# Fingertip pulse oximeter: product brief

## Who needs it
People with lung or heart trouble check their blood oxygen at home, and nurses do so on rounds. Both want a reading in seconds, with one hand. We need a sprung clip for the fingertip that measures oxygen saturation and pulse rate, and shows both on its own display.

## Use
- Takes adult fingers 9 to 14 mm thick at the nail and up to 18 mm wide where they enter.
- Presses on any of these fingers with 1 to 4 N.
- Opens between thumb and finger with no more than 6 N.
- Shows both figures at once, at least 7 mm high, and in a dark bedroom.
- Hangs on a 1 mm neck cord.

## Measuring
- Saturation from 70 to 99 %, within 3 points, also in a bright room; tested to ISO 80601-2-61.

## Size and power
- At most 65 × 38 × 40 mm, and 60 g ready for use.
- At least 20 hours of measuring on cells that any shop sells.
- Cells changed without tools. A cell put in backwards does no harm.

## Rough handling and cleaning
- Survives a careless pinch of 70 N, both shut on a finger and opened against the end of its travel.
- Survives a thumb pressing its control with 50 N.
- What touches the finger is wiped with alcohol after each user, and has no crevice in the measuring area.

## Making it
- 300,000 a year.
- Factory cost of at most 7 euros, without cells and box.
- Our trade is small moulded electronic goods. No mould may have more than three slides.
- Assembly is by hand with bench jigs. No unit may need its optics adjusted.

---

## What the hand and the finger ask

One spring torque sets both the grip on the finger and the effort to open. The clip must give at least 1 N on a thin finger, at most 4 N on a 14 mm one, and open with 6 N or less. The light must cross the finger near the nail bed, so I stop the fingertip 10.5 mm behind the light path. That makes a finger bed 35.5 mm long.

In the coordinates below, x runs forward from the body's middle and z up from its base.

## Choices that set the body

| Choice | Taken | Weighed against it | Why that loses |
|---|---|---|---|
| Power | two AAA, 23 g | one AAA; coin cell; two AA | At 0.1 W and 3 V the current is 33 mA. About 1,000 mAh lasts 30 h; one AAA lasts half that, and a 220 mAh coin cell 7 h. Two AA weigh 46 g of the 60 g |
| Place of the cells | under the finger | behind it | 35.5 + 44.5 = 80 mm, against 65 mm allowed |
| Hinge | pins that can lift 5 mm | fixed pins | A 14 mm finger would wedge the pads to about 27° |
| Springs | torsion springs | a compression spring behind the hinge | It pushes the jaws apart there, so it would hold lifting pins at the top of their slots and the clip would never shut |
| Display | red seven-segment LED block | graphic OLED; plain LCD | The OLED is dearer and shows nothing more that we need; the LCD needs its own light |

The stack is then cells, a 1.1 mm deck, finger, a 1.1 mm floor, board, display and lens: 34.9 mm in all.

## A hinge that lifts before it turns

The pads are 7.6 mm apart when shut. Each hinge pin is 3.4 mm thick and runs in an upright slot of the lower shell, which gives 5 mm of lift. The pads can therefore stay parallel up to 7.6 + 5 = 12.6 mm. At 14 mm the remaining 1.4 mm, 12.5 mm ahead of the pin, turns the jaw by about 6°.

The lift only comes first if the springs pull ahead of the finger's push. The bed's middle is about 20 mm ahead of the pins, so I let the springs' feet bear 26 mm ahead.

Two springs of 0.65 mm stainless wire give 33 N mm shut and 54 N mm at the 25° stop:

- Grip while the pins float: 33 / 26 = 1.3 N, rising to 1.6 N.
- Opening at the thumb ridge, 17.5 mm behind the pins: 33 / 17.5 = 1.9 N at first, 54 / 17.5 = 3.1 N at the stop.
- Wire stress at the stop: 32 × 27 / (π × 0.65³) = 1,000 MPa, or 1,080 with the coil's curvature, well below the tensile strength of such wire, about 1,900 MPa.

Wire of 0.7 mm in the same coil could press a 14 mm finger with 5 N, if all of it bears at the light path. Wire of 0.65 mm is (0.65 / 0.7)⁴ = 0.74 times as stiff, which makes that 5 × 0.74 = 3.7 N. Wire of 0.8 mm is 2.3 times as stiff as the 0.65 mm. Opening would then take 7 N.

## Light that only comes through the finger

The emitter sits below and the photodiode above, both at x = 4. The photodiode is soldered under the board, so its weak current never crosses the hinge; only two cell wires and two emitter wires do. The emitter sinks into the valley between the cells, which costs no height.

A moulded seat places the emitter, ribs in the upper shell place the board with the photodiode, and ears and cheeks 0.2 mm apart stop sideways shift. Nothing needs adjusting. Black pads and a black silicone boot round the photodiode shade it from room light and the display's. On a 14 mm finger the jaws stand 14 − 7.6 = 6.4 mm apart beside the light path, so a bright room has to be tested. The board squeezes the boot by 0.3 mm. Each pad is cured round its clear window, so the two wipe clean as one face.

## Cells that can't go in wrongly and connect

A coil spring presses each cell forward: 3.56 N/mm × 1.6 mm = 5.7 N. A bridge at the front joins the cells in series. Beside its dimple for the plus end, shoulders reach 0.4 mm nearer to the cell. A pip passes them, but a flat minus end stops short and the circuit stays open. If only the other cell is reversed, the two cancel out.

The door slides 4 mm on four ledges and clicks shut.

## Pieces and how they are made

| Piece | Material | Process, and what it asks |
|---|---|---|
| Lower shell | ABS | injection moulded; three slides, for the two hinge sides and the rear |
| Upper shell | ABS | injection moulded; a slide at each hinge side |
| Top cover, contact cover, battery door | ABS | injection moulded; a slide on each side frees the hooks |
| Hinge caps, button | ABS | injection moulded; cored stems |
| Lens | dark red polycarbonate | injection moulded; one thickness, gate on a hidden tab |
| Finger pads | black silicone | injected round the window; soft barbs strip out |
| Windows, light shield | clear and black silicone | pressed in shut moulds |
| Hinge springs | 301 stainless spring steel | formed in one pass on a wire former |
| Rear and bridge contacts | DC01 steel, 0.4 mm | stamped, tumbled, nickel plated |
| Contact springs | spring steel, 0.4 mm | coiled, nickel plated, baked |
| Main board | FR-4, 1 mm | two layers, reflow soldered |

At 300,000 a year the moulds pay for hooks, pegs and ribs that replace screws. The cost aim settles this: the housing has no screw. It also keeps the housing in ABS.

Bought: cells, emitter, photodiode, display, 2.6 N tact switch, wire and cable sleeves. So are the board's chips and the low-battery lamp, which aren't drawn.

## Getting the springs in

1. Push the bridge contact and the rear contacts, these with their springs crimped on, into the lower shell. Add the emitter and the wires in their sleeve, solder the cell wires to the rear contacts, then add the lower pad and the contact cover.
2. Lay in the hinge springs unwound, with their coils 5 mm back in notches of the contact cover.
3. Fit the upper shell with its pad, sleeve and light shield. Lower it on; a jig winds the springs through windows in deck and floor, and rods push the coils home.
4. Push in the hinge caps, glued by their backs only.
5. Seat the populated board and solder the four wires from above.
6. Snap on the cover with its lens and button. Add the cells and the door, then test.

## Where it meets the brief and where it doesn't

| Target | Verdict |
|---|---|
| Fingers 9–14 mm thick, 18 mm wide | met: 7.6 mm gap shut, 5 mm lift plus 25°, mouth 21 mm wide |
| Grip 1–4 N | met by estimate up to 12.6 mm: 1.3–1.6 N. Not shown at 14 mm: 2.5 N, or 3.7 N if all of it bears at the light path; the scatter of wire and coil, still to be summed, may use up the last 0.3 N |
| Opening at most 6 N | met by calculation: 3.1 N at the stop |
| Figures 7 mm high, in the dark | met: 9 mm, self-lit |
| Neck cord | met: eye 2.2 × 2 mm |
| Saturation within 3 points | to be tested on people to ISO 80601-2-61, from 70 to 99 % and in a bright room, with the seconds to a reading |
| 65 × 38 × 40 mm | met: 57.9 × 33.2 over the hinge caps × 34.9 mm |
| 60 g | met: about 50 g |
| 20 hours | about 30 by estimate; to be tested |
| Cells: no tools, safe if reversed | met |
| 70 N shut on a finger | missed: I estimate that the upper shell's floor yields at the light shield's opening from about 40 N, perhaps from 18 N. The floor must be thicker there, by how much is still to be worked out; the height has 40 − 34.9 = 5.1 mm to spare |
| 70 N at the open stop | missed by estimate: the contact cover's rear edge may yield from about 28 N, the upper shell from about 54 N. Both must be thicker where they yield, to a sum for 70 N; that may cost a few degrees of opening |
| 50 N on the button | to be tested; a rib from wall to wall carries the board 2.5 mm behind the button's axis |
| Alcohol wiping | no crevice round the window; wear to be tested |
| Three slides, bench jigs, no adjusting | met; the spring jig has moving forks and must be proved |
| 7 euros | not costed; parts and labour must be summed before release; served by snap fits, ABS, a two-layer board and the LED block |

Other trade-offs:

- Springs light enough for thick fingers also let the clip start to open at only 1.9 N.
- The emitter's seat leaves 0.7 mm of wall at its lower edges.
- The springs' feet lie 3.7 mm under their roofs, but I estimate only 1 mm at full lift with the coil pushed back. Whether tolerances leave that much has to be worked out before the moulds are cut; if not, feet and roofs must be longer.
- The housing has no gaskets, so it may be wiped but not dipped.

The model below still has the old floor and open stop. The housing's moulds wait for the new floor and stop, and release waits for samples that bear 70 N both ways and grip 9 and 14 mm fingers with 1 to 4 N.

design.py (build123d, millimetres) builds the pieces and their assembly, and ends with product, the parts list, where each made piece names the folder of its shop programs. Its other words: bodies: what moves as one, the first standing still; joins: how the copies of a body hold; joints: a tree, each at 0 in the pose drawn; stops: copies that meet at the end of a range; springs: their two ends; cables: drawn only; order: each copy with the way it comes from, and how far; show: about six seconds of the product at work; yearly: how many are made in a year; spec: the ratings, loads, sizes and flows of such a product; turn: leaves its place by turning; aside: pushed off its place meanwhile. Part 1 of 2:

FILE: design.py
"""Fingertip pulse oximeter: a sprung clip with a floating hinge, an LED display and two AAA cells."""
from functools import cache
from math import cos, hypot, radians, sin, sqrt, tan

from build123d import *


# Body; the mouth points to +x
LENGTH, WIDTH, WALL, PLATE = 58, 32, 1.4, 1.1
NOSE_R, NOSE_CORNER, TAIL_R, UPPER_CORNER, LOWER_CORNER = 30, 12.5, 50, 7, 9.5
SEAM, RIM, SHOULDER, CROWN = 17.7, 27, 31.5, 34.9  # heights of the jaws' seam, the cover's rim and shoulder, and the lens
TAPER, DRAFT, EDGE_R, INNER_R, HEEL_R = 1, 0.6, 0.4, 0.3, 1
PLAY, FIT, RUN = 0.1, 0.15, 0.2  # gaps a side: least, between mouldings that nest, and where pieces move
MOUTH_W, MOUTH_H = 21, 8.6
DOOR_X = -14  # where the heel ends and the battery door begins
SENSOR_X, MARK_D = 4, 1.2  # the light path, and the rib that marks it
BED, RIB = 4.5, 1.2  # depth of each pad's bed, thickness of ribs
RIM_WALL, SKIRT, LIP_H = 1.7, 0.9, 0.6  # the stepped joint under the cover
DECK, FLOOR = SEAM - BED, SEAM + BED
BAY_TOP, TRAY = DECK - PLATE, FLOOR + PLATE
RIM_INSET = (RIM - SEAM) * tan(radians(TAPER))

# Hinge
HINGE_X, LOWER_WEDGE, UPPER_WEDGE = -8.5, 13, 12
OPENING = LOWER_WEDGE + UPPER_WEDGE
CAP_D, CAP_EDGE, CAP_DOME, CAP_R, CAP_Y = 12.8, 1.1, 0.5, 0.6, 15
NOTCH_R = CAP_D / 2 + RUN + PLAY
PIN_HOLE, PIN_D, PIN_CORE, PIN_END, SLOT_W, LIFT = 3.5, 3.4, 1.2, 9, 3.7, 5  # the pads stay parallel on fingers up to 12.6 thick
PIN_L = CAP_Y - PIN_END - RUN  # the cap is gated on the pin's end, which stands back so that the vestige clears the pads
MOAT_W, MOAT_H = 1.2, 0.3  # the cap is glued by its back; a moat round the dry pin keeps the glue out of the joint
EAR_Y, EAR_R, CHEEK_Y, CHEEK_T, CHEEK_R, BOSS_R = 13.8, 5, 12.4, 1.2, 4.2, 7.6

# Hinge spring: its legs cross, so that opening the jaws winds it tighter, and its feet pull ahead of the finger's bulk, so that the hinge lifts first.
# The pair gives 33 N mm shut and 54 wide open, and presses a finger with 1.3 to 1.6 N while the pins float
WIRE, COIL_R, COIL_PITCH, KNEE_R, LEG_ANGLE, FOOT, PRELOAD = 0.65, 3.5, 0.75, 2, 16.5, 4.5, 42
SEAT_X, SEAT_L, SEAT_Y, SEAT_H, SEAT_LEAD = 17, 4.2, 9.1, 1.1, 0.5  # the tunnel for each foot, and the lead-in at its mouth
SET_BACK = FOOT + 0.5  # a spring lies so far back while it is wound, and its tips swing clear of the bridges
FOOT_Z = BED - SEAT_H + WIRE / 2
LEG = (FOOT_Z + (COIL_R + KNEE_R) * cos(radians(LEG_ANGLE)) - KNEE_R) / sin(radians(LEG_ANGLE))
KNEE_X = (COIL_R + KNEE_R) * sin(radians(LEG_ANGLE)) + LEG * cos(radians(LEG_ANGLE))
COIL_ANGLE = 900 + 2 * LEG_ANGLE
COIL_W = COIL_PITCH * COIL_ANGLE / 360
SPRING_Y = (PIN_END + CHEEK_Y) / 2

# Cover, lens and button
CROWN_ACROSS, CROWN_ALONG, LENS_T, SHOULDER_R, BLEND_R, CEILING = 50, 230, 1.1, 1.5, 0.5, 30.2
LENS_EDGE = [(-20.8, 0), (-24.1, 11.2), (-20.1, 13.5), (-17.3, 12.6), (-3, 12.1), (15, 13), (17.4, 13.8), (21.7, 12.2), (21.6, 10.2), (25.5, 0)]
LENS_CORNER, BEZEL, BEZEL_FLARE = 0.6, 0.7, (1.6, 0.7, 0.7, 0.8, 0.8, 0.8, 0.7, 0.7, 0.8, 0.75)  # the flare at each point of the edge
GATE_TAB_W, GATE_TAB_T, GATE_TAB_Z, GATE_TAB_DRAFT = 3.5, 1, 31.1, 3  # the lens is gated on the end of a tab, which hangs free under the cover
GATE_TAB_X = LENS_EDGE[0][0] + FIT + GATE_TAB_T
RIDGE_REAR, RIDGE_FRONT, RIDGE_TIP, RIDGE_TIP_R, RIDGE_Z, RIDGE_SLOPE = -28.4, -23.5, (-26.4, 11), 0.8, 32.8, 16
BUTTON_X, BUTTON_W, BUTTON_EDGE = 18.7, 9.6, (-4.2, -3.9, 2, 4.1)  # about its middle: rear edge, rear corners, front corners, tip
BUTTON_PROUD, BUTTON_R, BUTTON_PLAY = 0.3, 0.6, 0.2
FLANGE, FLANGE_DROP, STEM_D, STEM_CORE = 0.9, LENS_T + PLATE + FIT, 3.2, 1.4  # the flange follows the cover's vault all round, so that the button can't tip
LAMP_X, LAMP_Y, LAMP_D = 13, -8, 3  # the low-battery lamp shines through the lens here
HOOK_X, HOOK_W, HOOK_Y, HOOK_T, BARB, BARB_H, BARB_BACK = (-20, 13.5), 3, 13.5, 0.9, 0.5, 1.4, 0.2

# Board and optics
BOARD_L, BOARD_W, BOARD_T, BOARD_Z, BOARD_CORNER, BOARD_PLAY = 47, 23.4, 1, 25.4, 3, 0.1
BOARD_TOP, BOARD_RIB_X, BOARD_LAP, POST_X, POST_Y, POST_D = BOARD_Z + BOARD_T, (-17.2, 16.2), 1.2, 22.2, 8, 1.6
PANEL_X, PANEL_Y, PANEL_H = -2, 11, 0.6  # what stiffens the floor round the light shield
DISPLAY_X, DISPLAY_L, DISPLAY_W, DISPLAY_H = -3, 28, 20, 5
DIGITS_Y, DIGIT_PITCH, DIGIT_H, DIGIT_W, SEGMENT, BAR_Y, BAR_PITCH = 1.8, (13, 5.2), 9, 3.2, 0.7, -7.8, 2.5
SWITCH_W, SWITCH_BODY, SWITCH_H, SWITCH_KNOB, SWITCH_TRAVEL = 6, 3.5, 4.3, 3.5, 0.25
EMITTER_L, EMITTER_W, EMITTER_H, LEAD, LEAD_Y, LEAD_L, KEEL_ANGLE = 4.6, 3.6, 1.5, 0.5, 1.27, 20, 40
DETECTOR_L, DETECTOR_W, DETECTOR_H = 4.5, 4, 1.2
LIGHT_HOLE, SHIELD_L, SHIELD_W, SHIELD_WALL, SHIELD_SQUEEZE = 4, 7.2, 9.4, 0.8, 0.3
SPIGOT = LIGHT_HOLE + 2 * SHIELD_WALL

# Harness: a sleeve grips the four wires in each jaw, and between the two they run slack along the hinge
SLEEVE_X, SLEEVE_Y, SLEEVE_D, SLEEVE_BORE, SLEEVE_L, SLEEVE_HOLE, CORE_D = -12.8, 5.5, 2.8, 1.8, 3.5, 2.5, 0.7
LOOP_X, LOOP_Y = -10, 8.2  # about 20 of free wire spans 16 at full lift
WIRE_PAD_X, WIRE_PAD_Y, WIRE_PAD_HOLE = -21.5, (-3.9, -1.3, 1.3, 3.9), 0.8

# Finger pads
TROUGH = [(-6.5, 5, 2.2), (-3, 7.1, 3.3), (3, 8, 3.8), (10, 8.2, 3.8), (18, 8.6, 3.8), (29, 10.6, 3.9)]  # x, half width, depth
PAD_REAR, PAD_W, PAD_NOSE_X, PAD_NOSE_W = -7.6, 17.8, SEAT_X, 23.6
STUDS, STUD_D, STUD_H, STUD_LEAD, STUD_GRIP = [(x, y) for x in (-4, 13) for y in (-7, 7)], 2, 1.8, 0.4, 0.4
TONGUE_X, TONGUE_T, TONGUE_W, TONGUE_BARB, TONGUE_HEAD = 25.6, 1.2, 7, 0.4, 1.3  # it buttons the pad's nose into the shell
WINDOW_W, WINDOW_BOSS, WINDOW_BOSS_H, WINDOW_KEY = LIGHT_HOLE + 1, 3.4, 0.5, 1  # a flange that laps the shield's bore, on a boss with one corner cut off
EMITTER_Z = DECK - WINDOW_BOSS_H - EMITTER_H

# Bay for two AAA cells (IEC LR03, 10.5 x 44.5 at most), contacts, door and contact cover
CELL_D, CELL_L, CELL_Y, CELL_Z, CELL_FRONT = 10.3, 44.3, 5.9, 6.5, 22.8
BAY_INSET, DECK_X, SILL, SILL_X, CRADLE_X, CRADLE_Z = 1.7, -16.2, 2.4, -22.5, (-14.4, 15.9), 4.3
KEY_PROUD, SIGN_X, SIGN_L, SIGN_W, SIGN_H = 0.4, (-8, 13), 4.4, 1, 0.2  # shoulders that only a cell's pip passes, and the signs of polarity
STRIP, CONTACT_X, CONTACT_W, CONTACT_TOP, TAB_W, TAB_RISE, TAB_L, TAB_R = 0.4, -25, 7, 10.5, 2.6, 1, 1.6, 0.4
BRIDGE_Z, DIMPLE_D, DIMPLE_H, PILOT_D, CONTACT_R = 3.1, 2, 1.3, 1.5, 0.5
GUIDE_TOP, TOOTH_AT, TOOTH_L, TOOTH_BITE = 8.6, 1, 1.5, 0.2  # a tooth on each edge of a contact bites into its guide
BRIDGE_X, BRIDGE_W = CELL_FRONT + DIMPLE_H, 2 * CELL_Y + CONTACT_W
SPRING_D, SPRING_WIRE, SPRING_FREE, COLLAR_HOLE, COLLAR_H = 3.3, 0.4, 5.1, 2.15, 0.6
SPRING_FITTED = CELL_FRONT - CELL_L - CONTACT_X
DOOR_T, DOOR_INSET, DOOR_SLIDE, GRIPS, GRIP_PITCH, GRIP_L, GRIP_DEPTH = 1.2, 0.8, 4, 4, 2.5, 14, 0.25
LEDGE_X, LEDGE_L, LEDGE_Y, LEDGE_LAP = (-18.2, 12.3), 3.4, 13, 0.9
RAIL_T, RAIL_END, SPINE_H = 1.1, 17.2, 1.7  # ribs that stiffen the door up to its nose
LATCH_X, LATCH_W, LATCH_L, LATCH_H, LATCH_BASE, LATCH_RAMPS = -23.7, 7, 11.5, 1.1, 3, (30, 55)
LID_X, LID_HOOK_X, LID_HOOK_Y, LID_HOOK_W, LUG_X, LUG_Z, KEY_L = -15, -22.5, 12.2, 2.2, -20, 9.2, 3.2
EYE_W, EYE_Z, EYE_H = 2.2, 9.2, 2  # for the lanyard


@cache
def outline(inset, corner):
    """The body seen from above, with that radius at its rear corners."""
    half, ends = WIDTH / 2 - inset, []
    with BuildSketch() as plan:
        with BuildLine():
            for side, r in ((1, NOSE_R), (-1, TAIL_R)):
                x = side * (LENGTH / 2 - r + sqrt((r - inset) ** 2 - half**2))
                ends.append(ThreePointArc((x, -half), (side * (LENGTH / 2 - inset), 0), (x, half)))
            Line(ends[0] @ 0, ends[1] @ 0)
            Line(ends[0] @ 1, ends[1] @ 1)
        make_face()
        fillet(plan.vertices().sort_by(Axis.X)[:2], corner - inset)
        fillet(plan.vertices().sort_by(Axis.X)[-2:], NOSE_CORNER - inset)
    return plan.sketch


def drafted(sketch, root, tip, angle=DRAFT):
    """The sketch drawn up or down from one height to another, narrowing as it goes."""
    solid = Solid.extrude(Pos(0, 0, root) * sketch.face(), (0, 0, tip - root))
    walls = solid.faces().sort_by(Axis.Z)[1:-1]
    return solid.draft(walls, Plane((0, 0, root), z_dir=(0, 0, tip - root)), angle) if angle else solid


def rib(x0, x1, y0, y1, root, tip, angle=DRAFT):
    return Pos((x0 + x1) / 2, (y0 + y1) / 2) * drafted(Face.make_rect(abs(x1 - x0), abs(y1 - y0)), root, tip, angle)


def post(x, y, d, root, tip, angle=DRAFT):
    return Pos(x, y) * drafted(Face(Wire.make_circle(d / 2)), root, tip, angle)


def rounded(room, end):
    """The room with the corners round its floor (0) or ceiling (-1) filleted."""
    return room.fillet(INNER_R, room.faces().sort_by(Axis.Z)[end].edges())


def both_sides(*shapes):
    return [copy for shape in shapes for copy in (shape, shape.mirror(Plane.XZ))]


def hull(z, inset=0):
    """The body from the seam, where it is widest, up or down to z."""
    return drafted(outline(inset, UPPER_CORNER if z > SEAM else LOWER_CORNER), SEAM, z, TAPER)


def wedge(angle, drop=0):
    """A face of the gap behind the hinge; it rises toward the rear if the angle is positive."""
    return Plane(Pos(HINGE_X, 0, SEAM - drop) * Rot(0, angle, 0))


def side_plane(y):
    """A sketch plane about the hinge axis on the near side, facing outward."""
    return Plane.XZ.shift_origin((HINGE_X, 0, SEAM)).offset(y)


def mouth(grow=0):
    """The opening for the finger in the front wall."""
    r = (MOUTH_W**2 + MOUTH_H**2) / (4 * MOUTH_H)
    with BuildPart() as opening:
        with BuildSketch(Plane.YZ.offset(PAD_NOSE_X)):
            for way, mode in ((1, Mode.ADD), (-1, Mode.INTERSECT)):
                with Locations((0, SEAM + way * (r - MOUTH_H / 2))):
                    Circle(r + grow, mode=mode)
        extrude(amount=LENGTH / 2)
    return opening.part


def jaw(z):
    """The solid jaw from the seam to z, with the mouth cut and the edges along the seam rounded."""
    with BuildPart() as blank:
        add(hull(z))
        add(mouth(), mode=Mode.SUBTRACT)
        inside = hull(z, PLAY)
        outer = blank.edges().filter_by(lambda e: inside.distance_to(e @ 0.5) > PLAY / 2 and abs((e @ 0.5).Z - z) > PLAY)
        fillet(outer.filter_by(lambda e: abs((e % 0.5).Z) < 0.9), EDGE_R)
    return blank.part


def cap_seat(y, lift=0):
    """The round recess for a cap from y outward, with the hole or slot for its pin."""
    with BuildPart() as seat:
        with BuildSketch(side_plane(y)):
            Circle(NOTCH_R)
        extrude(amount=WIDTH)
        with BuildSketch(side_plane(y)):
            if lift:
                rise = lift - (SLOT_W - PIN_D) / 2
                SlotCenterPoint((0, rise / 2), (0, rise), SLOT_W)
            else:
                Circle(PIN_HOLE / 2)
        extrude(amount=-CHEEK_T - PLAY)
    return seat.part


def hook(x, y, width, catch, root):
    """A snap arm that hangs from root with its outer face at y; the barb's sloping back takes up the scatter of the catch's height."""
    with BuildPart() as arm:
        with BuildSketch(Plane.YZ.offset(x)):
            Polygon((y - HOOK_T, catch - BARB_H), (y - PLAY, catch - BARB_H), (y + BARB, catch - 2 * BARB_BACK), (y + BARB, catch - BARB_BACK), (y, catch),
                    (y, root), (y - HOOK_T - PLAY, root), align=None)
        extrude(amount=width / 2, both=True)
        add(rib(x - width / 2, x + width / 2, 0, WIDTH, root, 0), mode=Mode.INTERSECT)
    return arm.part


def tunnel(x0, x1, y0, y1, height, face):
    """The way through a bridge on the deck or the floor; it is open to the plate's back, from where the mould forms it."""
    way = 1 if face < SEAM else -1
    back, roof = face - way * (PLATE + PLAY), face + way * height
    return rib(x0 - PLAY, x1 + PLAY, y0, y1, back, roof) & drafted(outline(RIM_WALL + 2 * INNER_R, LOWER_CORNER), back, roof)


def seat_tunnels(face):
    """The tunnels for the springs' feet; each roof is bevelled at the mouth."""
    way = 1 if face < SEAM else -1
    low, high = [tunnel(SEAT_X, SEAT_X + SEAT_L, SEAT_Y, WIDTH, height, face) for height in (SEAT_H, SEAT_H + SEAT_LEAD)]
    return both_sides(low + high.split(Plane((SEAT_X + SEAT_LEAD, 0, face + way * SEAT_H), z_dir=(-1, 0, -way))))


def sleeve_tunnel():
    return tunnel(SLEEVE_X - 1, SLEEVE_X + 1, -SLEEVE_Y - SLEEVE_HOLE / 2, -SLEEVE_Y + SLEEVE_HOLE / 2, SLEEVE_HOLE, DECK)


def seats(face, z):
    """The bridges that the springs' feet pull on, from the wall inward, in the jaw that ends at z."""
    top = face + (SEAT_H + PLATE) * (1 if face < SEAM else -1)
    return both_sides(rib(SEAT_X, SEAT_X + SEAT_L, SEAT_Y - PLATE, WIDTH, face, top) & hull(z, WALL / 2))


def studs(root, tip):
    """Pegs for a pad, each with a lead-in."""
    peg = post(0, 0, STUD_D, root, tip)
    peg = peg.chamfer(STUD_LEAD, None, peg.faces().sort_by(Axis.Z)[-1 if tip > root else 0].edges())
    return [Pos(x, y) * peg for x, y in STUDS]


def tongue_slot(face, back):
    return rib(TONGUE_X - TONGUE_T / 2, TONGUE_X + TONGUE_T / 2, -TONGUE_W / 2 - PLAY, TONGUE_W / 2 + PLAY, face, back, 0)


def lugs():
    """The rear corners of the bay, up to the shelves that the contact cover's hooks catch under."""
    return both_sides(rib(-LENGTH, LUG_X, BRIDGE_W / 2 + RIB, WIDTH, 0, LUG_Z + RIB))


def lug_notches():
    half = LID_HOOK_W / 2 + PLAY
    return both_sides(rib(LID_HOOK_X - half, LID_HOOK_X + half, BRIDGE_W / 2, LID_HOOK_Y + PLAY, LUG_Z, DECK, -DRAFT))


def wells():
    """Where the bay is open from above: round the rear contacts, and from the door's front ledges in to the pad, as windows for winding the springs."""
    rear = rib(-LENGTH, DECK_X, -WIDTH, WIDTH, SEAM, 0).cut(*lugs())
    front = rib(LEDGE_X[1] - LEDGE_L / 2 - RUN, LEDGE_X[1] + LEDGE_L / 2 + RUN, PAD_W / 2, WIDTH, DECK + 1, 0)
    return [hull(SILL, WALL) & well for well in (rear, *both_sides(front))]


def channel():
    """The emitter's seat and the way for its leads."""
    x, y = EMITTER_L / 2 + PLAY, EMITTER_W / 2 + PLAY
    return rib(SENSOR_X - x, SENSOR_X + x, -y, y, DECK + 1, EMITTER_Z, 0) + rib(DECK_X - 1, SENSOR_X, -y, y, DECK + 1, DECK - EMITTER_H, 0)


def lid_seat():
    """What the contact cover and the gap above it take from the lower shell."""
    return rib(-LENGTH, LID_X + 1, -2 * WIDTH, 2 * WIDTH, 0, SEAM + 1, 0).split(wedge(-LOWER_WEDGE, PLATE))


def lanyard_eye():
    return rib(-LENGTH, -LENGTH / 2 + 2, -EYE_W / 2, EYE_W / 2, EYE_Z - EYE_H / 2, EYE_Z + EYE_H / 2, 0)


def contact_slot(x, way, edges, reach, root, tip):
    """Ribs for a contact whose face lies at x, with the wall on the side of way: one behind it, and at each edge (y, outward) a guide with a lip, whose face at reach stops a cell's can."""
    ribs = [rib(x + way * STRIP, way * LENGTH / 2, CELL_Y - RIB / 2, CELL_Y + RIB / 2, root, tip)]
    for y, out in edges:
        ribs += [rib(reach, way * LENGTH / 2, y, y + out * RIB, root, tip), rib(reach, x - way * PLAY, y - out * RIB, y + out * RIB, root, tip)]
    return [r & hull(0, WALL / 2) for r in ribs]

@cache
def make_lower_shell():
    outer, inner = BRIDGE_W / 2, BRIDGE_W / 2 - CONTACT_W
    with BuildPart() as shell:
        add(jaw(0))
        fillet(shell.faces().sort_by(Axis.Z)[0].edges(), HEEL_R)
        add(rib(DOOR_X, LENGTH, -WIDTH, WIDTH, -1, DOOR_T), mode=Mode.SUBTRACT)
        # Finger bed above the deck, cell bay below it, keel for the emitter and a wall between the cells
        add([hull(DECK, WALL), rounded(drafted(outline(BAY_INSET, LOWER_CORNER), 0, BAY_TOP), -1), *wells()], mode=Mode.SUBTRACT)
        add(rib(DECK_X, SENSOR_X + EMITTER_L, -EMITTER_W, EMITTER_W, BAY_TOP, EMITTER_Z - 1, KEEL_ANGLE))
        add(rib(CRADLE_X[0], CELL_FRONT, -RIB / 2, RIB / 2, BAY_TOP, CRADLE_Z))
        add([channel(), tongue_slot(DECK, BAY_TOP)], mode=Mode.SUBTRACT)
        add(rib(SENSOR_X - EMITTER_L / 2 - PLAY - RIB, SENSOR_X - EMITTER_L / 2 - PLAY, -0.8, 0.8, DECK - EMITTER_H, DECK - 0.3))
        add(studs(DECK, DECK + STUD_H))
        # Hinge: a boss behind each cap, which rises into a slotted cheek
        with BuildSketch(side_plane(CHEEK_Y)):
            Circle(BOSS_R)
            with Locations((0, BAY_TOP - SEAM)):
                Rectangle(2 * BOSS_R, BOSS_R, align=(Align.CENTER, Align.MAX), mode=Mode.INTERSECT)
        belly = extrude(amount=CAP_Y - CHEEK_Y, mode=Mode.PRIVATE)
        with BuildSketch(side_plane(CHEEK_Y)):
            Trapezoid(2 * CHEEK_R + 0.6, LIFT, 86.5, align=(Align.CENTER, Align.MIN))
            with Locations((0, LIFT)):
                Circle(CHEEK_R)
        eye = extrude(amount=CHEEK_T, mode=Mode.PRIVATE) + rib(HINGE_X - BOSS_R, HINGE_X + BOSS_R, -CHEEK_Y, -CAP_Y, DECK, SEAM, 0)
        add(both_sides(belly, eye & rib(HINGE_X - BOSS_R, HINGE_X + BOSS_R, -CHEEK_Y, -WIDTH, DECK, CROWN)))
        add(both_sides(cap_seat(CHEEK_Y + CHEEK_T, LIFT)), mode=Mode.SUBTRACT)
        # Cradles for the cells, ledges and sill for the door
        add(both_sides(*[rib(x - RIB / 2, x + RIB / 2, CELL_Y + CELL_D / 2 + 2 * PLAY, CAP_Y, BAY_TOP, CRADLE_Z) for x in CRADLE_X]))
        add(rib(-LENGTH / 2, SILL_X, -outer - RIB, outer + RIB, SILL, DOOR_T + PLAY, 0) & hull(0, WALL / 2))
        add(rib(LATCH_X - LATCH_BASE, LATCH_X, -EYE_W / 2, EYE_W / 2, 0, SILL, 0), mode=Mode.SUBTRACT)
        add(both_sides(*[rib(x - LEDGE_L / 2, x + LEDGE_L / 2, LEDGE_Y, CAP_Y, SILL, DOOR_T + PLAY, 0) for x in LEDGE_X]))
        # Slots for the contacts: shoulders guard the bridge's dimple for a plus end, and the one for a minus end stands free
        add(both_sides(*contact_slot(CONTACT_X, -1, [(inner, -1), (outer, 1)], SILL_X, SILL, GUIDE_TOP)))
        add(both_sides(*contact_slot(BRIDGE_X, 1, [], BRIDGE_X, BAY_TOP, BRIDGE_Z)))
        add(contact_slot(BRIDGE_X, 1, [(outer, 1)], CELL_FRONT - KEY_PROUD, BAY_TOP, BRIDGE_Z))
        add(rib(CELL_FRONT - KEY_PROUD, BRIDGE_X - PLAY, -RIB / 2, inner + RIB, BAY_TOP, BRIDGE_Z))
        add(rib(BRIDGE_X - STRIP, LENGTH / 2, -outer - RIB, -outer, BAY_TOP, BRIDGE_Z) & hull(0, WALL / 2))
        # Plus and minus at the ends of each cell's place
        with BuildSketch(Plane.XY.offset(BAY_TOP)):
            with Locations([(x, y) for x in SIGN_X for y in (-CELL_Y, CELL_Y)]):
                Rectangle(SIGN_W, SIGN_L)
            with Locations(list(zip(SIGN_X, (-CELL_Y, CELL_Y)))):
                Rectangle(SIGN_L, SIGN_W)
        extrude(amount=-SIGN_H)
        # Shelves and seat for the contact cover
        add([lug & hull(LUG_Z, WALL / 2) for lug in lugs()])
        add([lid_seat(), lanyard_eye(), *lug_notches()], mode=Mode.SUBTRACT)
        add(rib(-LENGTH, HINGE_X - CHEEK_R - 0.6, -WIDTH, WIDTH, 0, SEAM + 1, 0).split(wedge(-LOWER_WEDGE)), mode=Mode.SUBTRACT)
        # Bridges for the springs' feet and the harness
        half = SLEEVE_HOLE / 2 + PLATE
        add([*seats(DECK, 0), rib(SLEEVE_X - 1, SLEEVE_X + 1, -SLEEVE_Y - half, -SLEEVE_Y + half, DECK, DECK + SLEEVE_HOLE + PLATE)])
        add([*seat_tunnels(DECK), sleeve_tunnel()], mode=Mode.SUBTRACT)
    return shell.part


def board_outline(grow=0):
    with BuildSketch() as plan:
        Rectangle(BOARD_L + 2 * grow, BOARD_W + 2 * grow)
        chamfer(plan.vertices(), BOARD_CORNER)
    return plan.sketch


@cache
def make_upper_shell():
    with BuildPart() as shell:
        add(jaw(RIM))
        add(drafted(outline(RIM_INSET + SKIRT + FIT, UPPER_CORNER), RIM, RIM + LIP_H))
        add([hull(FLOOR, WALL), rounded(drafted(outline(RIM_INSET + RIM_WALL, UPPER_CORNER), RIM + LIP_H, TRAY), 0)], mode=Mode.SUBTRACT)
        add(both_sides(Pos(SENSOR_X, WIDTH / 2 - 0.25, SEAM + EDGE_R) * Rot(TAPER, 0, 0) * post(0, 0, MARK_D, 0, RIM - SEAM - EDGE_R - PLAY, 0)))
        # Ears, with a slit beside each for the cheek
        add(both_sides(*[rib(HINGE_X - BOSS_R, HINGE_X + BOSS_R, EAR_Y, CAP_Y, FLOOR, z) for z in (SEAM, BOARD_Z)]))
        split(bisect_by=wedge(UPPER_WEDGE), keep=Keep.TOP)
        with BuildSketch(side_plane(EAR_Y)):
            Circle(EAR_R)
            Trapezoid(2 * EAR_R + 0.4, BED, 87.5, rotation=180, align=(Align.CENTER, Align.MAX))
        add(both_sides(extrude(amount=CAP_Y - EAR_Y, mode=Mode.PRIVATE) & rib(-LENGTH, LENGTH, -EAR_Y, -WIDTH, FLOOR, 0)))
        add(both_sides(cap_seat(CAP_Y), rib(HINGE_X - BOSS_R + 0.5, HINGE_X + BOSS_R - 0.5, CHEEK_Y - 2 * RUN, EAR_Y, FLOOR, TRAY, 0)), mode=Mode.SUBTRACT)
        # A panel round the light shield, and bridges for the springs' feet
        with BuildSketch(Plane.XY.offset(TRAY)):
            with Locations((PANEL_X, 0)):
                Rectangle(BOARD_RIB_X[1] - PANEL_X, 2 * PANEL_Y, align=(Align.MIN, Align.CENTER))
            with Locations((SENSOR_X, 0)):
                RectangleRounded(SHIELD_L + 2 * RUN, SHIELD_W + 2 * RUN, 1, mode=Mode.SUBTRACT)
        extrude(amount=PANEL_H)
        add(seats(FLOOR, RIM))
        add([*seat_tunnels(FLOOR), tongue_slot(FLOOR, TRAY)], mode=Mode.SUBTRACT)
        # Openings for the light shield, the wires and the cover's hooks; the front two reach in to the pad, as windows for winding the springs
        with BuildSketch(Plane.XY.offset(FLOOR)):
            with Locations((SENSOR_X, 0)):
                RectangleRounded(SPIGOT - 2 * PLAY, SPIGOT - 2 * PLAY, 1)
            with Locations((SLEEVE_X, SLEEVE_Y)):
                Circle(SLEEVE_HOLE / 2)
            with Locations([(x, side * (HOOK_Y + PLAY - HOOK_T)) for x in HOOK_X for side in (1, -1)]):
                Rectangle(HOOK_W + 4 * PLAY, 2 * HOOK_T)
            with Locations([(HOOK_X[1], side * SPRING_Y) for side in (1, -1)]):
                Rectangle(HOOK_W + 4 * PLAY, 2 * SPRING_Y - PAD_W)
        extrude(amount=PLATE + PANEL_H, mode=Mode.SUBTRACT)
        add(studs(FLOOR, FLOOR - STUD_H))
        # Stepped ribs that carry and locate the board; the one under the switch runs from wall to wall
        ribs = [rib(x - RIB / 2, x + RIB / 2, y, WIDTH, TRAY, BOARD_TOP - PLAY) for x, y in zip(BOARD_RIB_X, (BOARD_W / 2 - BOARD_LAP, -RIB))]
        ribs += [rib(way * (POST_X - POST_D / 2), way * LENGTH, POST_Y - RIB / 2, POST_Y + RIB / 2, TRAY, BOARD_TOP - PLAY) for way in (1, -1)]
        add(both_sides(*[r & hull(RIM, WALL / 2) for r in ribs]))
        add(drafted(board_outline(BOARD_PLAY), BOARD_Z, BOARD_TOP, 0), mode=Mode.SUBTRACT)
    return shell.part


def crown(x, y):
    """The height of the lens's face."""
    return CROWN - x * x / (2 * CROWN_ALONG) - y * y / (2 * CROWN_ACROSS)


@cache
def dome(drop=0):
    """All that lies under the lens's crown, lowered by drop."""
    y, axis = WIDTH / 2 + 2, Axis((0, 0, CROWN - CROWN_ALONG), (0, 1, 0))
    top, sag = CROWN - drop, CROWN - crown(0, y)
    with BuildSketch(Plane.YZ) as section:
        with BuildLine():
            Bezier((-y, top - sag), (0, top + sag), (y, top - sag))
            Polyline((y, top - sag), (y, SEAM), (-y, SEAM), (-y, top - sag))
        make_face()
    return Solid.revolve(section.sketch.face().rotate(axis, -9), 18, axis)


def lens_outline(edge=LENS_EDGE, corner=LENS_CORNER):
    """Hollow at the rear and sides, round at the front, with a lug at each corner."""
    with BuildSketch() as plan:
        with BuildLine():
            for side in (1, -1):
                half = [(x, side * y) for x, y in edge]
                Polyline(half[1:4])
                ThreePointArc(half[3:6])
                Polyline(half[5:9])
            ThreePointArc(edge[1], edge[0], half[1])
            ThreePointArc(edge[8], edge[9], half[8])
        make_face()
        fillet(plan.vertices(), corner)
    return plan.sketch


def lens_seat(grow=0):
    """All that lies under the lens, less the room for the tab at its rear edge."""
    half = GATE_TAB_W / 2 + grow
    return dome(LENS_T) - rib(-LENGTH, GATE_TAB_X + grow, -half, half, GATE_TAB_Z, CROWN, -GATE_TAB_DRAFT)


def bezel():
    """The raised rim round the lens, which flares down to the shoulder."""
    with BuildPart() as rim:
        for z in (CEILING + 0.3, CROWN + PLAY):
            edge = [Vector(x, y) * (1 + (BEZEL + flare * (crown(x, y) - z)) / hypot(x, y)) for (x, y), flare in zip(LENS_EDGE, BEZEL_FLARE)]
            with BuildSketch(Plane.XY.offset(z)):
                add(lens_outline([(p.X, p.Y) for p in edge], 2 * LENS_CORNER))
        loft(ruled=True)
        add(dome(), mode=Mode.INTERSECT)
        fillet(rim.faces().sort_by(Axis.Z)[-1].edges(), BLEND_R)
    return rim.part


def ridge():
    """The thumb ridge: an eye-shaped pad whose top slopes toward the lens."""
    x, y = RIDGE_TIP
    with BuildSketch() as plan:
        with BuildLine():
            for middle, end in ((RIDGE_REAR, x - RIDGE_TIP_R), (RIDGE_FRONT, x + RIDGE_TIP_R)):
                ThreePointArc((end, -y), (middle, 0), (end, y))
            for side in (y, -y):
                Line((x - RIDGE_TIP_R, side), (x + RIDGE_TIP_R, side))
        make_face()
        fillet(plan.vertices(), RIDGE_TIP_R - PLAY)
    with BuildPart() as pad:
        add(drafted(plan.sketch, CEILING + 0.2, CROWN, TAPER))
        split(bisect_by=Plane(Pos(RIDGE_FRONT, 0, RIDGE_Z) * Rot(0, RIDGE_SLOPE, 0)), keep=Keep.BOTTOM)
        fillet(max(pad.faces(), key=lambda f: f.normal_at().Z).edges(), EDGE_R)
    return pad.part


def button_outline(grow=0):
    """A shield."""
    (rear, heel, toe, tip), half = [BUTTON_X + x for x in BUTTON_EDGE], BUTTON_W / 2
    with BuildSketch() as plan:
        with BuildLine():
            ThreePointArc((heel, -half), (rear, 0), (heel, half))
            ThreePointArc((toe, -half), (tip, 0), (toe, half))
            Line((heel, half), (toe, half))
            Line((heel, -half), (toe, -half))
        make_face()
        fillet(plan.vertices(), 1.2)
        if grow:
            offset(amount=grow)
    return plan.sketch


def cover_room():
    """The hollow under the cover."""
    rebate = drafted(outline(RIM_INSET + SKIRT, UPPER_CORNER), RIM, RIM + LIP_H + PLAY)
    vault = drafted(outline(3 * WALL, UPPER_CORNER), RIM, CROWN) & dome(LENS_T + PLATE)
    skirt = rounded(drafted(outline(RIM_INSET + RIM_WALL, UPPER_CORNER), RIM, CEILING), -1)
    under_ridge = rounded(rib(RIDGE_REAR + RIM_WALL, RIDGE_FRONT - 0.5, -RIDGE_TIP[1] / 2, RIDGE_TIP[1] / 2, RIM, SHOULDER + PLAY), -1)
    return [rebate, vault, skirt, under_ridge]


@cache
def make_top_cover():
    with BuildPart() as cover:
        add(drafted(outline(RIM_INSET, UPPER_CORNER), RIM, SHOULDER, TAPER))
        fillet(cover.faces().sort_by(Axis.Z)[-1].edges(), SHOULDER_R)
        for raised in (bezel, ridge):
            add(raised())
            fillet(cover.edges(Select.NEW), BLEND_R)
        add(drafted(lens_outline(), CEILING, CROWN + 1, 0) - lens_seat(INNER_R), mode=Mode.SUBTRACT)
        add(cover_room(), mode=Mode.SUBTRACT)
        with BuildSketch(Plane.XY.offset(RIM)):
            with Locations((DISPLAY_X, 0)):
                RectangleRounded(DISPLAY_L + 1, DISPLAY_W + 1, 0.8)
            with Locations((LAMP_X - LAMP_D / 2, LAMP_Y)):
                SlotOverall(2 * LAMP_D, LAMP_D)
            add(button_outline(BUTTON_PLAY))
        extrude(amount=CROWN - RIM, mode=Mode.SUBTRACT)
        # Posts that clamp the board on its ribs and against the squeezed light shield, and hooks that catch under the upper shell's floor
        add(both_sides(*[post(x, POST_Y, POST_D, SHOULDER - 0.4, BOARD_TOP) for x in (POST_X, -POST_X)]))
        for x in HOOK_X:
            with BuildSketch(Plane.YZ.offset(x)):
                Polygon((HOOK_Y, RIM), (HOOK_Y + BARB, RIM), (HOOK_Y + BARB, RIM + LIP_H + PLAY), (CAP_Y, RIM + LIP_H + PLAY), (CAP_Y, CEILING), (HOOK_Y, CEILING), align=None)
            web = extrude(amount=HOOK_W, both=True, mode=Mode.PRIVATE) & rib(x - HOOK_W / 2, x + HOOK_W / 2, 0, WIDTH, CEILING, SEAM)
            add(both_sides(hook(x, HOOK_Y, HOOK_W, FLOOR, CEILING), web))
    return cover.part


@cache
def make_lens():
    with BuildPart() as lens:
        with BuildSketch(Plane.XY.offset(CEILING)):
            add(lens_outline())
            offset(amount=-FIT)
            add(button_outline(BUTTON_PLAY + FIT), mode=Mode.SUBTRACT)
        extrude(amount=CROWN + 1 - CEILING)
        add(dome(), mode=Mode.INTERSECT)
        add(lens_seat(), mode=Mode.SUBTRACT)
        underside = lens.faces().filter_by(GeomType.REVOLUTION).sort_by(Axis.Z)[0]
        fillet(underside.edges().sort_by_distance((GATE_TAB_X, 0, GATE_TAB_Z))[:3], INNER_R)
    return lens.part


def button_room():
    return drafted(button_outline(-1), CEILING, CROWN) & dome(PLATE - BUTTON_PROUD)


@cache
def make_button():
    with BuildPart() as button:
        add(drafted(button_outline(), CEILING, CROWN + 1) & dome(-BUTTON_PROUD))
        fillet(button.faces().sort_by(Axis.Z)[-1].edges(), BUTTON_R)
        add(drafted(button_outline(FLANGE), CEILING, CROWN) & dome(FLANGE_DROP))
        add([button_room(), dome(FLANGE_DROP + FLANGE)], mode=Mode.SUBTRACT)
        add(post(BUTTON_X, 0, STEM_D, CROWN - 1.2, BOARD_TOP + SWITCH_H) - post(BUTTON_X, 0, STEM_CORE, CEILING, CROWN))
    return button.part


@cache
def make_hinge_cap():
    """Its back lies on z = 0; the cored pin points to -z."""
    r, pin = CAP_D / 2, PIN_D / 2
    with BuildPart() as cap:
        with BuildSketch(Plane.XZ) as half:
            with BuildLine():
                Polyline((0, CAP_EDGE + CAP_DOME), (0, 0), (PIN_CORE / 2 - 0.1, 0), (PIN_CORE / 2, -PIN_L), (pin - 0.1, -PIN_L), (pin, CHEEK_Y - CAP_Y), (pin, 0),
                         (pin + MOAT_H, MOAT_H), (pin + MOAT_W - MOAT_H, MOAT_H), (pin + MOAT_W, 0), (r, 0), (r, CAP_EDGE))
                TangentArc((0, CAP_EDGE + CAP_DOME), (r, CAP_EDGE), tangent=(1, 0))
            make_face()
            fillet(half.vertices().group_by(Axis.X)[-1].sort_by(Axis.Y)[-1], CAP_R)
        revolve(axis=Axis.Z)
    return cap.part


@cache
def make_hinge_spring():
    """The coil stands about z; the feet point to +x."""
    with BuildLine() as path:
        foot = Line((KNEE_X + FOOT, -FOOT_Z, -COIL_W / 2), (KNEE_X, -FOOT_Z, -COIL_W / 2))
        with BuildLine(Plane.XY.offset(-COIL_W / 2)):
            knee = JernArc((KNEE_X, -FOOT_Z), (-1, 0), KNEE_R, -LEG_ANGLE)
            PolarLine(knee @ 1, LEG, 180 - LEG_ANGLE)
    leg = Solid.sweep(Face(Wire.make_circle(WIRE / 2, Plane(foot @ 0, z_dir=foot % 0))), path.wire())
    helix = Edge.make_helix(COIL_PITCH, COIL_W, COIL_R, (0, 0, -COIL_W / 2)).rotate(Axis.Z, 90 - LEG_ANGLE)
    with BuildPart() as spring:
        with BuildSketch(Plane(helix @ 0, z_dir=(helix % 0).project_to_plane(Plane.XY))):
            Circle(WIRE / 2)
        sweep(path=helix, is_frenet=True)
        add([leg, leg.rotate(Axis.X, 180)])
    return spring.part


def pad_pockets():
    """In the pad's back: holes for the pegs, and room for the springs' seats."""
    seat = rib(SEAT_X - FIT, SEAT_X + SEAT_L + FIT, SEAT_Y - PLATE - FIT, WIDTH, -BED, SEAT_H + PLATE + FIT - BED, 0)
    return [post(x, y, STUD_D - STUD_GRIP, -BED, STUD_H + 2 * PLAY - BED, 0) for x, y in STUDS] + both_sides(seat)

@cache
def pad_with_window():
    """The seam lies at z = 0, the flat back below it."""
    with BuildPart() as pad:
        with BuildSketch(mode=Mode.PRIVATE) as plan:
            Polygon((PAD_REAR, 0), (LENGTH, 0), (LENGTH, PAD_NOSE_W / 2), (PAD_NOSE_X, PAD_NOSE_W / 2), (PAD_NOSE_X, PAD_W / 2), (PAD_REAR, PAD_W / 2), align=None)
            mirror(about=Plane.XZ)
            add(outline(WALL + 2 * PLAY, LOWER_CORNER), mode=Mode.INTERSECT)
            fillet(plan.vertices().group_by(Axis.X)[0], 1.5)
        add(drafted(plan.sketch, -PLAY, -BED, 0))
        for x, half, depth in TROUGH:
            r = (half**2 + depth**2) / (2 * depth)
            with BuildSketch(Plane((x, 0, r - depth), x_dir=(0, 0, 1), z_dir=(1, 0, 0))):
                Circle(r)
        loft(mode=Mode.SUBTRACT)
        add(pad_pockets(), mode=Mode.SUBTRACT)
        with BuildSketch(Plane.XZ):
            with Locations((TONGUE_X, -BED)):
                Rectangle(TONGUE_T, PLATE, align=(Align.CENTER, Align.MAX))
            with Locations((TONGUE_X, -BED - PLATE)):
                Trapezoid(TONGUE_T + 2 * TONGUE_BARB, TONGUE_HEAD, 65, rotation=180, align=(Align.CENTER, Align.MIN))
        extrude(amount=TONGUE_W / 2, both=True)
    return pad.part


def light_path():
    with BuildSketch() as plan:
        with Locations((SENSOR_X, 0)):
            RectangleRounded(WINDOW_W, WINDOW_W, 1)
    return drafted(plan.sketch, -BED, 0, 0)


def window_boss(size=WINDOW_BOSS, height=WINDOW_BOSS_H):
    """It nests the window in the pad's mould, one way round only; in the jaws it enters the emitter's seat or the shield's bore."""
    with BuildSketch() as plan:
        with Locations((SENSOR_X, 0)):
            Rectangle(size, size)
        chamfer(plan.vertices().group_by(Axis.X)[0].sort_by(Axis.Y)[0], WINDOW_KEY)
        fillet(plan.vertices(), 0.5)
    return drafted(plan.sketch, -BED, -BED - height, 0)


@cache
def make_finger_pad():
    with BuildPart() as pad:
        add(pad_with_window())
        add(light_path(), mode=Mode.SUBTRACT)
    return pad.part


@cache
def make_window():
    """Clear silicone, flush with the trough; the pad is cured round it, so that the two wipe clean as one face"""
    with BuildPart() as window:
        add(pad_with_window())
        add(light_path(), mode=Mode.INTERSECT)
        add(window_boss())
    return window.part


def shield_room():
    with BuildPart() as room:
        with BuildSketch(Plane.XY.offset(-PLATE)):
            RectangleRounded(LIGHT_HOLE, LIGHT_HOLE, 0.5)
        extrude(amount=PLATE + SHIELD_WALL)
        with BuildSketch(Plane.XY.offset(SHIELD_WALL)):
            RectangleRounded(SHIELD_L - 2 * SHIELD_WALL, SHIELD_W - 2 * SHIELD_WALL, 0.5)
        extrude(amount=BED)
    return room.part


@cache
def make_light_shield():
    """A black boot from the pad's back to the board, its shoulder lies on z = 0"""
    with BuildPart() as shield:
        with BuildSketch():
            RectangleRounded(SHIELD_L, SHIELD_W, 1)
        extrude(amount=BOARD_Z - TRAY + SHIELD_SQUEEZE)
        with BuildSketch():
            RectangleRounded(SPIGOT, SPIGOT, 1)
        extrude(amount=-PLATE)
        add(shield_room(), mode=Mode.SUBTRACT)
    return shield.part


@cache
def make_contact_cover():
    with BuildPart() as lid:
        add(drafted(outline(0, LOWER_CORNER), LUG_Z, CROWN))
        split(bisect_by=wedge(-LOWER_WEDGE), keep=Keep.BOTTOM)
        fillet(max(lid.faces(), key=lambda f: f.normal_at().Z).edges(), EDGE_R)
        split(bisect_by=wedge(-LOWER_WEDGE, PLATE), keep=Keep.TOP)
        split(bisect_by=Plane.YZ.offset(LID_X), keep=Keep.BOTTOM)
        add(rib(-LENGTH, -LENGTH / 2 + 3, -EYE_W / 2, EYE_W / 2, LUG_Z, SEAM, 0), mode=Mode.SUBTRACT)
        # Notches, where the springs lie back until the jaws are nested
        add(both_sides(rib(HINGE_X - FOOT - COIL_R - WIRE, 0, PIN_END, CHEEK_Y, LUG_Z, SEAM, 0)), mode=Mode.SUBTRACT)
        # Hooks, and keys that fit inside the shell's walls
        key_y, key_x = WIDTH / 2 - WALL - RUN, DECK_X - PLAY
        add(both_sides(hook(LID_HOOK_X, LID_HOOK_Y, LID_HOOK_W, LUG_Z, DECK + 0.8), rib(key_x - KEY_L, key_x, key_y - HOOK_T, key_y, DECK + 1.8, DECK)))
    return lid.part


@cache
def make_battery_door():
    with BuildPart() as door:
        add(drafted(outline(DOOR_INSET, LOWER_CORNER), DOOR_T, 0, 0))
        fillet(door.faces().sort_by(Axis.Z)[0].edges(), DOOR_INSET)
        split(bisect_by=Plane.YZ.offset(DOOR_X + PLAY), keep=Keep.TOP)
        add(drafted(outline(BAY_INSET + 2 * PLAY, LOWER_CORNER), DOOR_T, 0, 0))
        # Two rails with hooks that slide over the shell's ledges, and a spine between the cells
        rail_y, top = LEDGE_Y - RUN, SILL + PLAY + PLATE
        add(both_sides(rib(LEDGE_X[0] - LEDGE_L / 2, RAIL_END, rail_y - RAIL_T, rail_y, DOOR_T, top, 0)))
        add(both_sides(*[rib(x - LEDGE_L / 2, x + LEDGE_L / 2, rail_y, LEDGE_Y + LEDGE_LAP, SILL + PLAY, top, 0) for x in LEDGE_X]))
        add(rib(LATCH_X + LATCH_L, CELL_FRONT, -RAIL_T / 2, RAIL_T / 2, DOOR_T, DOOR_T + SPINE_H, 0))
        # Latch: a tongue between two slits, with a ramped tooth that clicks behind the sill
        add(both_sides(rib(-LENGTH, LATCH_X + LATCH_L, LATCH_W / 2, LATCH_W / 2 + 1, 0, DOOR_T, 0)), mode=Mode.SUBTRACT)
        with BuildSketch(Plane.XZ):
            with Locations((LATCH_X + PLAY / 2, DOOR_T)):
                Trapezoid(LATCH_BASE, LATCH_H, *LATCH_RAMPS, align=(Align.MAX, Align.MIN))
        extrude(amount=EYE_W / 2 - 2 * PLAY, both=True)
        # Grooves for the thumb
        with BuildSketch():
            with GridLocations(GRIP_PITCH, 0, GRIPS, 1):
                SlotOverall(GRIP_L, GRIP_PITCH / 2, rotation=90)
        extrude(amount=GRIP_DEPTH, mode=Mode.SUBTRACT)
    return door.part


def toothed_edge(width, lead, tail):
    """A contact's edge for a slot of that width, from the end that goes in first."""
    x, way = width / 2 - PLAY, 1 if tail > lead else -1
    tip = lead + way * (TOOTH_AT + TOOTH_L)
    return [(x, lead), (x, lead + way * TOOTH_AT), (width / 2 + TOOTH_BITE, tip), (x, tip), (x, tail)]


def contact_outline(width, lead, tail):
    edge = toothed_edge(width, lead, tail)
    points = edge + [(-x, y) for x, y in reversed(edge)]
    return points if tail > lead else points[::-1]


@cache
def make_rear_contact():
    """It lies flat on z = 0, with the spring's collar at the origin and the solder tab bent up."""
    foot, top = SILL - CELL_Z, CONTACT_TOP - CELL_Z
    with BuildPart() as contact:
        with BuildSketch():
            Polygon(contact_outline(CONTACT_W, foot, top), align=None)
        extrude(amount=STRIP)
        with BuildSketch(Plane.YZ):
            with BuildLine():
                FilletPolyline((top, STRIP / 2), (top + TAB_RISE + TAB_R + STRIP / 2, STRIP / 2), (top + TAB_RISE + TAB_R + STRIP / 2, STRIP + TAB_R + TAB_L), radius=TAB_R + STRIP / 2)
            trace(line_width=STRIP)
        extrude(amount=TAB_W / 2, both=True)
        add(post(0, 0, COLLAR_HOLE + STRIP, STRIP, STRIP + COLLAR_H, 0))
        Hole(COLLAR_HOLE / 2)
    return contact.part


@cache
def make_bridge_contact():
    """It lies flat on z = 0, with a dimple for each cell."""
    with BuildPart() as bridge:
        with BuildSketch() as blank:
            Polygon(contact_outline(BRIDGE_W, BAY_TOP - CELL_Z, BRIDGE_Z - CELL_Z), align=None)
            rows = blank.vertices().group_by(Axis.Y)
            fillet(rows[0] + rows[-1], CONTACT_R)
            Circle(PILOT_D / 2, mode=Mode.SUBTRACT)
        extrude(amount=STRIP)
        for z, mode in ((STRIP, Mode.ADD), (0, Mode.SUBTRACT)):
            with Locations((CELL_Y, 0, z), (-CELL_Y, 0, z)):
                Cone(DIMPLE_D / 2 + DIMPLE_H, DIMPLE_D / 2, DIMPLE_H, align=(Align.CENTER, Align.CENTER, Align.MIN), mode=mode)
    return bridge.part


@cache
def make_contact_spring():
    with BuildPart() as spring:
        with BuildSketch():
            Circle(SPRING_D / 2)
            Circle(SPRING_D / 2 - SPRING_WIRE, mode=Mode.SUBTRACT)
        extrude(amount=SPRING_FITTED)
    return spring.part


@cache
def make_main_board():
    with BuildPart() as board:
        with BuildSketch():
            add(board_outline())
            with Locations([(WIRE_PAD_X, y) for y in WIRE_PAD_Y]):
                Circle(WIRE_PAD_HOLE / 2, mode=Mode.SUBTRACT)
        extrude(amount=BOARD_T)
    return board.part


@cache
def make_cell():
    with BuildPart() as cell:
        add(post(0, 0, CELL_D, 0, CELL_L - 1.2, 0))
        chamfer(cell.edges().filter_by(GeomType.CIRCLE), 0.4)
        add(post(0, 0, 3.7, 0, CELL_L, 0))
    return cell.part


@cache
def make_emitter():
    """A flat clear package that holds both dies; its two leads end under the contact cover."""
    with BuildPart() as emitter:
        Box(EMITTER_L, EMITTER_W, EMITTER_H, align=(Align.CENTER, Align.CENTER, Align.MIN))
        with Locations([(-EMITTER_L / 2, y, EMITTER_H / 2) for y in (LEAD_Y, -LEAD_Y)]):
            Box(LEAD_L, LEAD, LEAD, align=(Align.MAX, Align.CENTER, Align.CENTER))
    return emitter.part


@cache
def make_detector():
    """A silicon photodiode in clear resin, with a gull-wing lead at each end."""
    with BuildPart() as detector:
        Box(DETECTOR_L, DETECTOR_W, DETECTOR_H, align=(Align.CENTER, Align.CENTER, Align.MIN))
        Box(DETECTOR_L + 2, 1, 0.2, align=(Align.CENTER, Align.CENTER, Align.MIN))
    return detector.part


@cache
def make_display():
    """Two rows of three seven-segment digits, and a pulse bar beside them."""
    with BuildPart() as display:
        Box(DISPLAY_L, DISPLAY_W, DISPLAY_H, align=(Align.CENTER, Align.CENTER, Align.MIN))
        with BuildSketch(Plane.XY.offset(DISPLAY_H)):
            with Locations((0, DIGITS_Y)), GridLocations(*DIGIT_PITCH, 2, 3):
                with GridLocations(DIGIT_H / 2, 0, 3, 1):
                    Rectangle(SEGMENT, DIGIT_W - 1)
                with GridLocations(DIGIT_H / 2, DIGIT_W, 2, 2):
                    Rectangle(DIGIT_H / 2 - 1, SEGMENT)
            with Locations((0, BAR_Y)), GridLocations(BAR_PITCH, 0, 7, 1):
                Rectangle(2 * SEGMENT, 2)
        extrude(amount=-0.2, mode=Mode.SUBTRACT)
    return display.part


@cache
def make_sleeve():
    """Stretched over the four wires and squeezed into a shell's eye, where it takes their pull."""
    with BuildPart() as sleeve:
        with BuildSketch():
            Circle(SLEEVE_D / 2)
            Circle(SLEEVE_BORE / 2, mode=Mode.SUBTRACT)
        extrude(amount=-SLEEVE_L)
    return sleeve.part


@cache
def make_switch_body():
    with BuildPart() as body:
        Box(SWITCH_W, SWITCH_W, SWITCH_BODY, align=(Align.CENTER, Align.CENTER, Align.MIN))
        with GridLocations(7.5, 4.5, 2, 2):
            Box(1.5, 0.7, 0.3, align=(Align.CENTER, Align.CENTER, Align.MIN))
        add(post(0, 0, SWITCH_KNOB + 2 * PLAY, SWITCH_BODY, SWITCH_BODY - 1.3, 0), mode=Mode.SUBTRACT)
    return body.part


@cache
def make_switch_knob():
    with BuildPart() as knob:
        add(post(0, 0, SWITCH_KNOB, SWITCH_BODY - 0.8, SWITCH_H, 0))
        chamfer(knob.faces().sort_by(Axis.Z)[-1].edges(), 0.15)
    return knob.part


if __name__ == "__main__":
    forward, rearward = Rot(0, 90, 0) * Rot(0, 0, 90), Rot(0, -90, 0) * Rot(0, 0, -90)
    on_switch = Pos(BUTTON_X, 0, BOARD_TOP) * Rot(0, 0, 90)
    assembly = Compound(children=[
        Location() * make_lower_shell(),  # Lower shell-1
        Location() * make_battery_door(),  # Battery door-1
        Location() * make_contact_cover(),  # Contact cover-1
        *[Pos(CONTACT_X - STRIP, y, CELL_Z) * forward * make_rear_contact() for y in (-CELL_Y, CELL_Y)],  # Rear contact
        *[Pos(CONTACT_X, y, CELL_Z) * forward * make_contact_spring() for y in (-CELL_Y, CELL_Y)],  # Contact spring
        Pos(BRIDGE_X + STRIP, 0, CELL_Z) * rearward * make_bridge_contact(),  # Bridge contact-1
        Pos(CELL_FRONT, -CELL_Y, CELL_Z) * rearward * make_cell(),  # Cell-1
        Pos(CELL_FRONT - CELL_L, CELL_Y, CELL_Z) * forward * make_cell(),  # Cell-2
        Pos(SENSOR_X, 0, EMITTER_Z) * make_emitter(),  # Emitter-1
        *[Pos(0, 0, SEAM) * Rot(turn, 0, 0) * make_finger_pad() for turn in (0, 180)],  # Finger pad
        *[Pos(0, 0, SEAM) * Rot(turn, 0, 0) * make_window() for turn in (0, 180)],  # Window
        Location() * make_upper_shell(),  # Upper shell-1
        *[Pos(HINGE_X, y, SEAM) * Rot(90, 0, 0) * make_hinge_spring() for y in (-SPRING_Y, SPRING_Y)],  # Hinge spring
        *[Pos(HINGE_X, side * CAP_Y, SEAM) * Rot(-90 * side, 0, 0) * make_hinge_cap() for side in (-1, 1)],  # Hinge cap
        Pos(SLEEVE_X, SLEEVE_Y, TRAY) * make_sleeve(),  # Harness sleeve-1
        Pos(SLEEVE_X + SLEEVE_L / 2, -SLEEVE_Y, DECK + SLEEVE_HOLE / 2) * forward * make_sleeve(),  # Harness sleeve-2
        Pos(SENSOR_X, 0, TRAY) * make_light_shield(),  # Light shield-1
        Pos(0, 0, BOARD_Z) * make_main_board(),  # Main board-1
        Pos(SENSOR_X, 0, BOARD_Z) * Rot(180, 0, 90) * make_detector(),  # Detector-1
        Pos(DISPLAY_X, 0, BOARD_TOP) * make_display(),  # Display-1
        on_switch * make_switch_body(),  # Switch body-1
        on_switch * make_switch_knob(),  # Switch knob-1
        Location() * make_button(),  # Button-1
        Location() * make_top_cover(),  # Top cover-1
        Location() * make_lens(),  # Lens-1
    ])


def lead(colour, side, of_cell):
    """One wire of the harness: from its joint under the contact cover through the lower sleeve, in a slack loop to the upper one, and round the board's rear edge to its hole, where it is soldered from above."""
    across, up = (-CORE_D if of_cell else CORE_D) / 2, side * CORE_D / 2
    y, z, pad = across - SLEEVE_Y, DECK + SLEEVE_HOLE / 2 + up, side * WIRE_PAD_Y[3 if of_cell else 2]
    if of_cell:
        joint = [[CONTACT_X + TAB_L, side * CELL_Y, CONTACT_TOP + TAB_RISE + TAB_R + STRIP + CORE_D / 2], [1, -1 - side, 0]]
    else:
        joint = [[SENSOR_X - EMITTER_L / 2 - LEAD_L + LEAD, side * LEAD_Y, EMITTER_Z + (EMITTER_H + LEAD + CORE_D) / 2], [-1, -1, 0]]
    lower = [joint, [[DECK_X, y, z - LEAD], [2, 0, 1]], *[[[SLEEVE_X + end * SLEEVE_L / 2, y, z], [1, 0, 0]] for end in (-1, 1)], [[LOOP_X - across, -SLEEVE_Y / 2, z], [0, 1, 0]]]
    upper = [[[LOOP_X - across, SLEEVE_Y, z], [0, 1, 0]], [[SLEEVE_X + 1 - across, LOOP_Y - across, z + 1], [-1, 0, 1]],
             *[[[SLEEVE_X - across, SLEEVE_Y - up, TRAY - end], [0, 0, 1]] for end in (SLEEVE_L, 0)],
             [[SLEEVE_X - 3, SLEEVE_Y + pad / 4, TRAY + CORE_D / 2 + PLAY], [-1, 0, 0]], [[-BOARD_L / 2, pad, TRAY + CORE_D], [-1, 0, 0]],
             [[-BOARD_L / 2 - 1, pad, BOARD_TOP + 1], [1, 0, 2]], [[WIRE_PAD_X, pad, BOARD_TOP], [0, 0, -1]]]
    return {"d": CORE_D, "finish": f"{colour} rubber", "through": [["lower jaw", *at] for at in lower] + [["upper jaw", *at] for at in upper]}


WHITE, BLUE = "#d6d6e0 plastic", "#5a93b4 plastic"
SWITCH = "tactile switch 6 x 6 x 4.3, surface mount, 2.6 N"
product = {
    "name": "Fingertip pulse oximeter",
    "yearly": 300000,
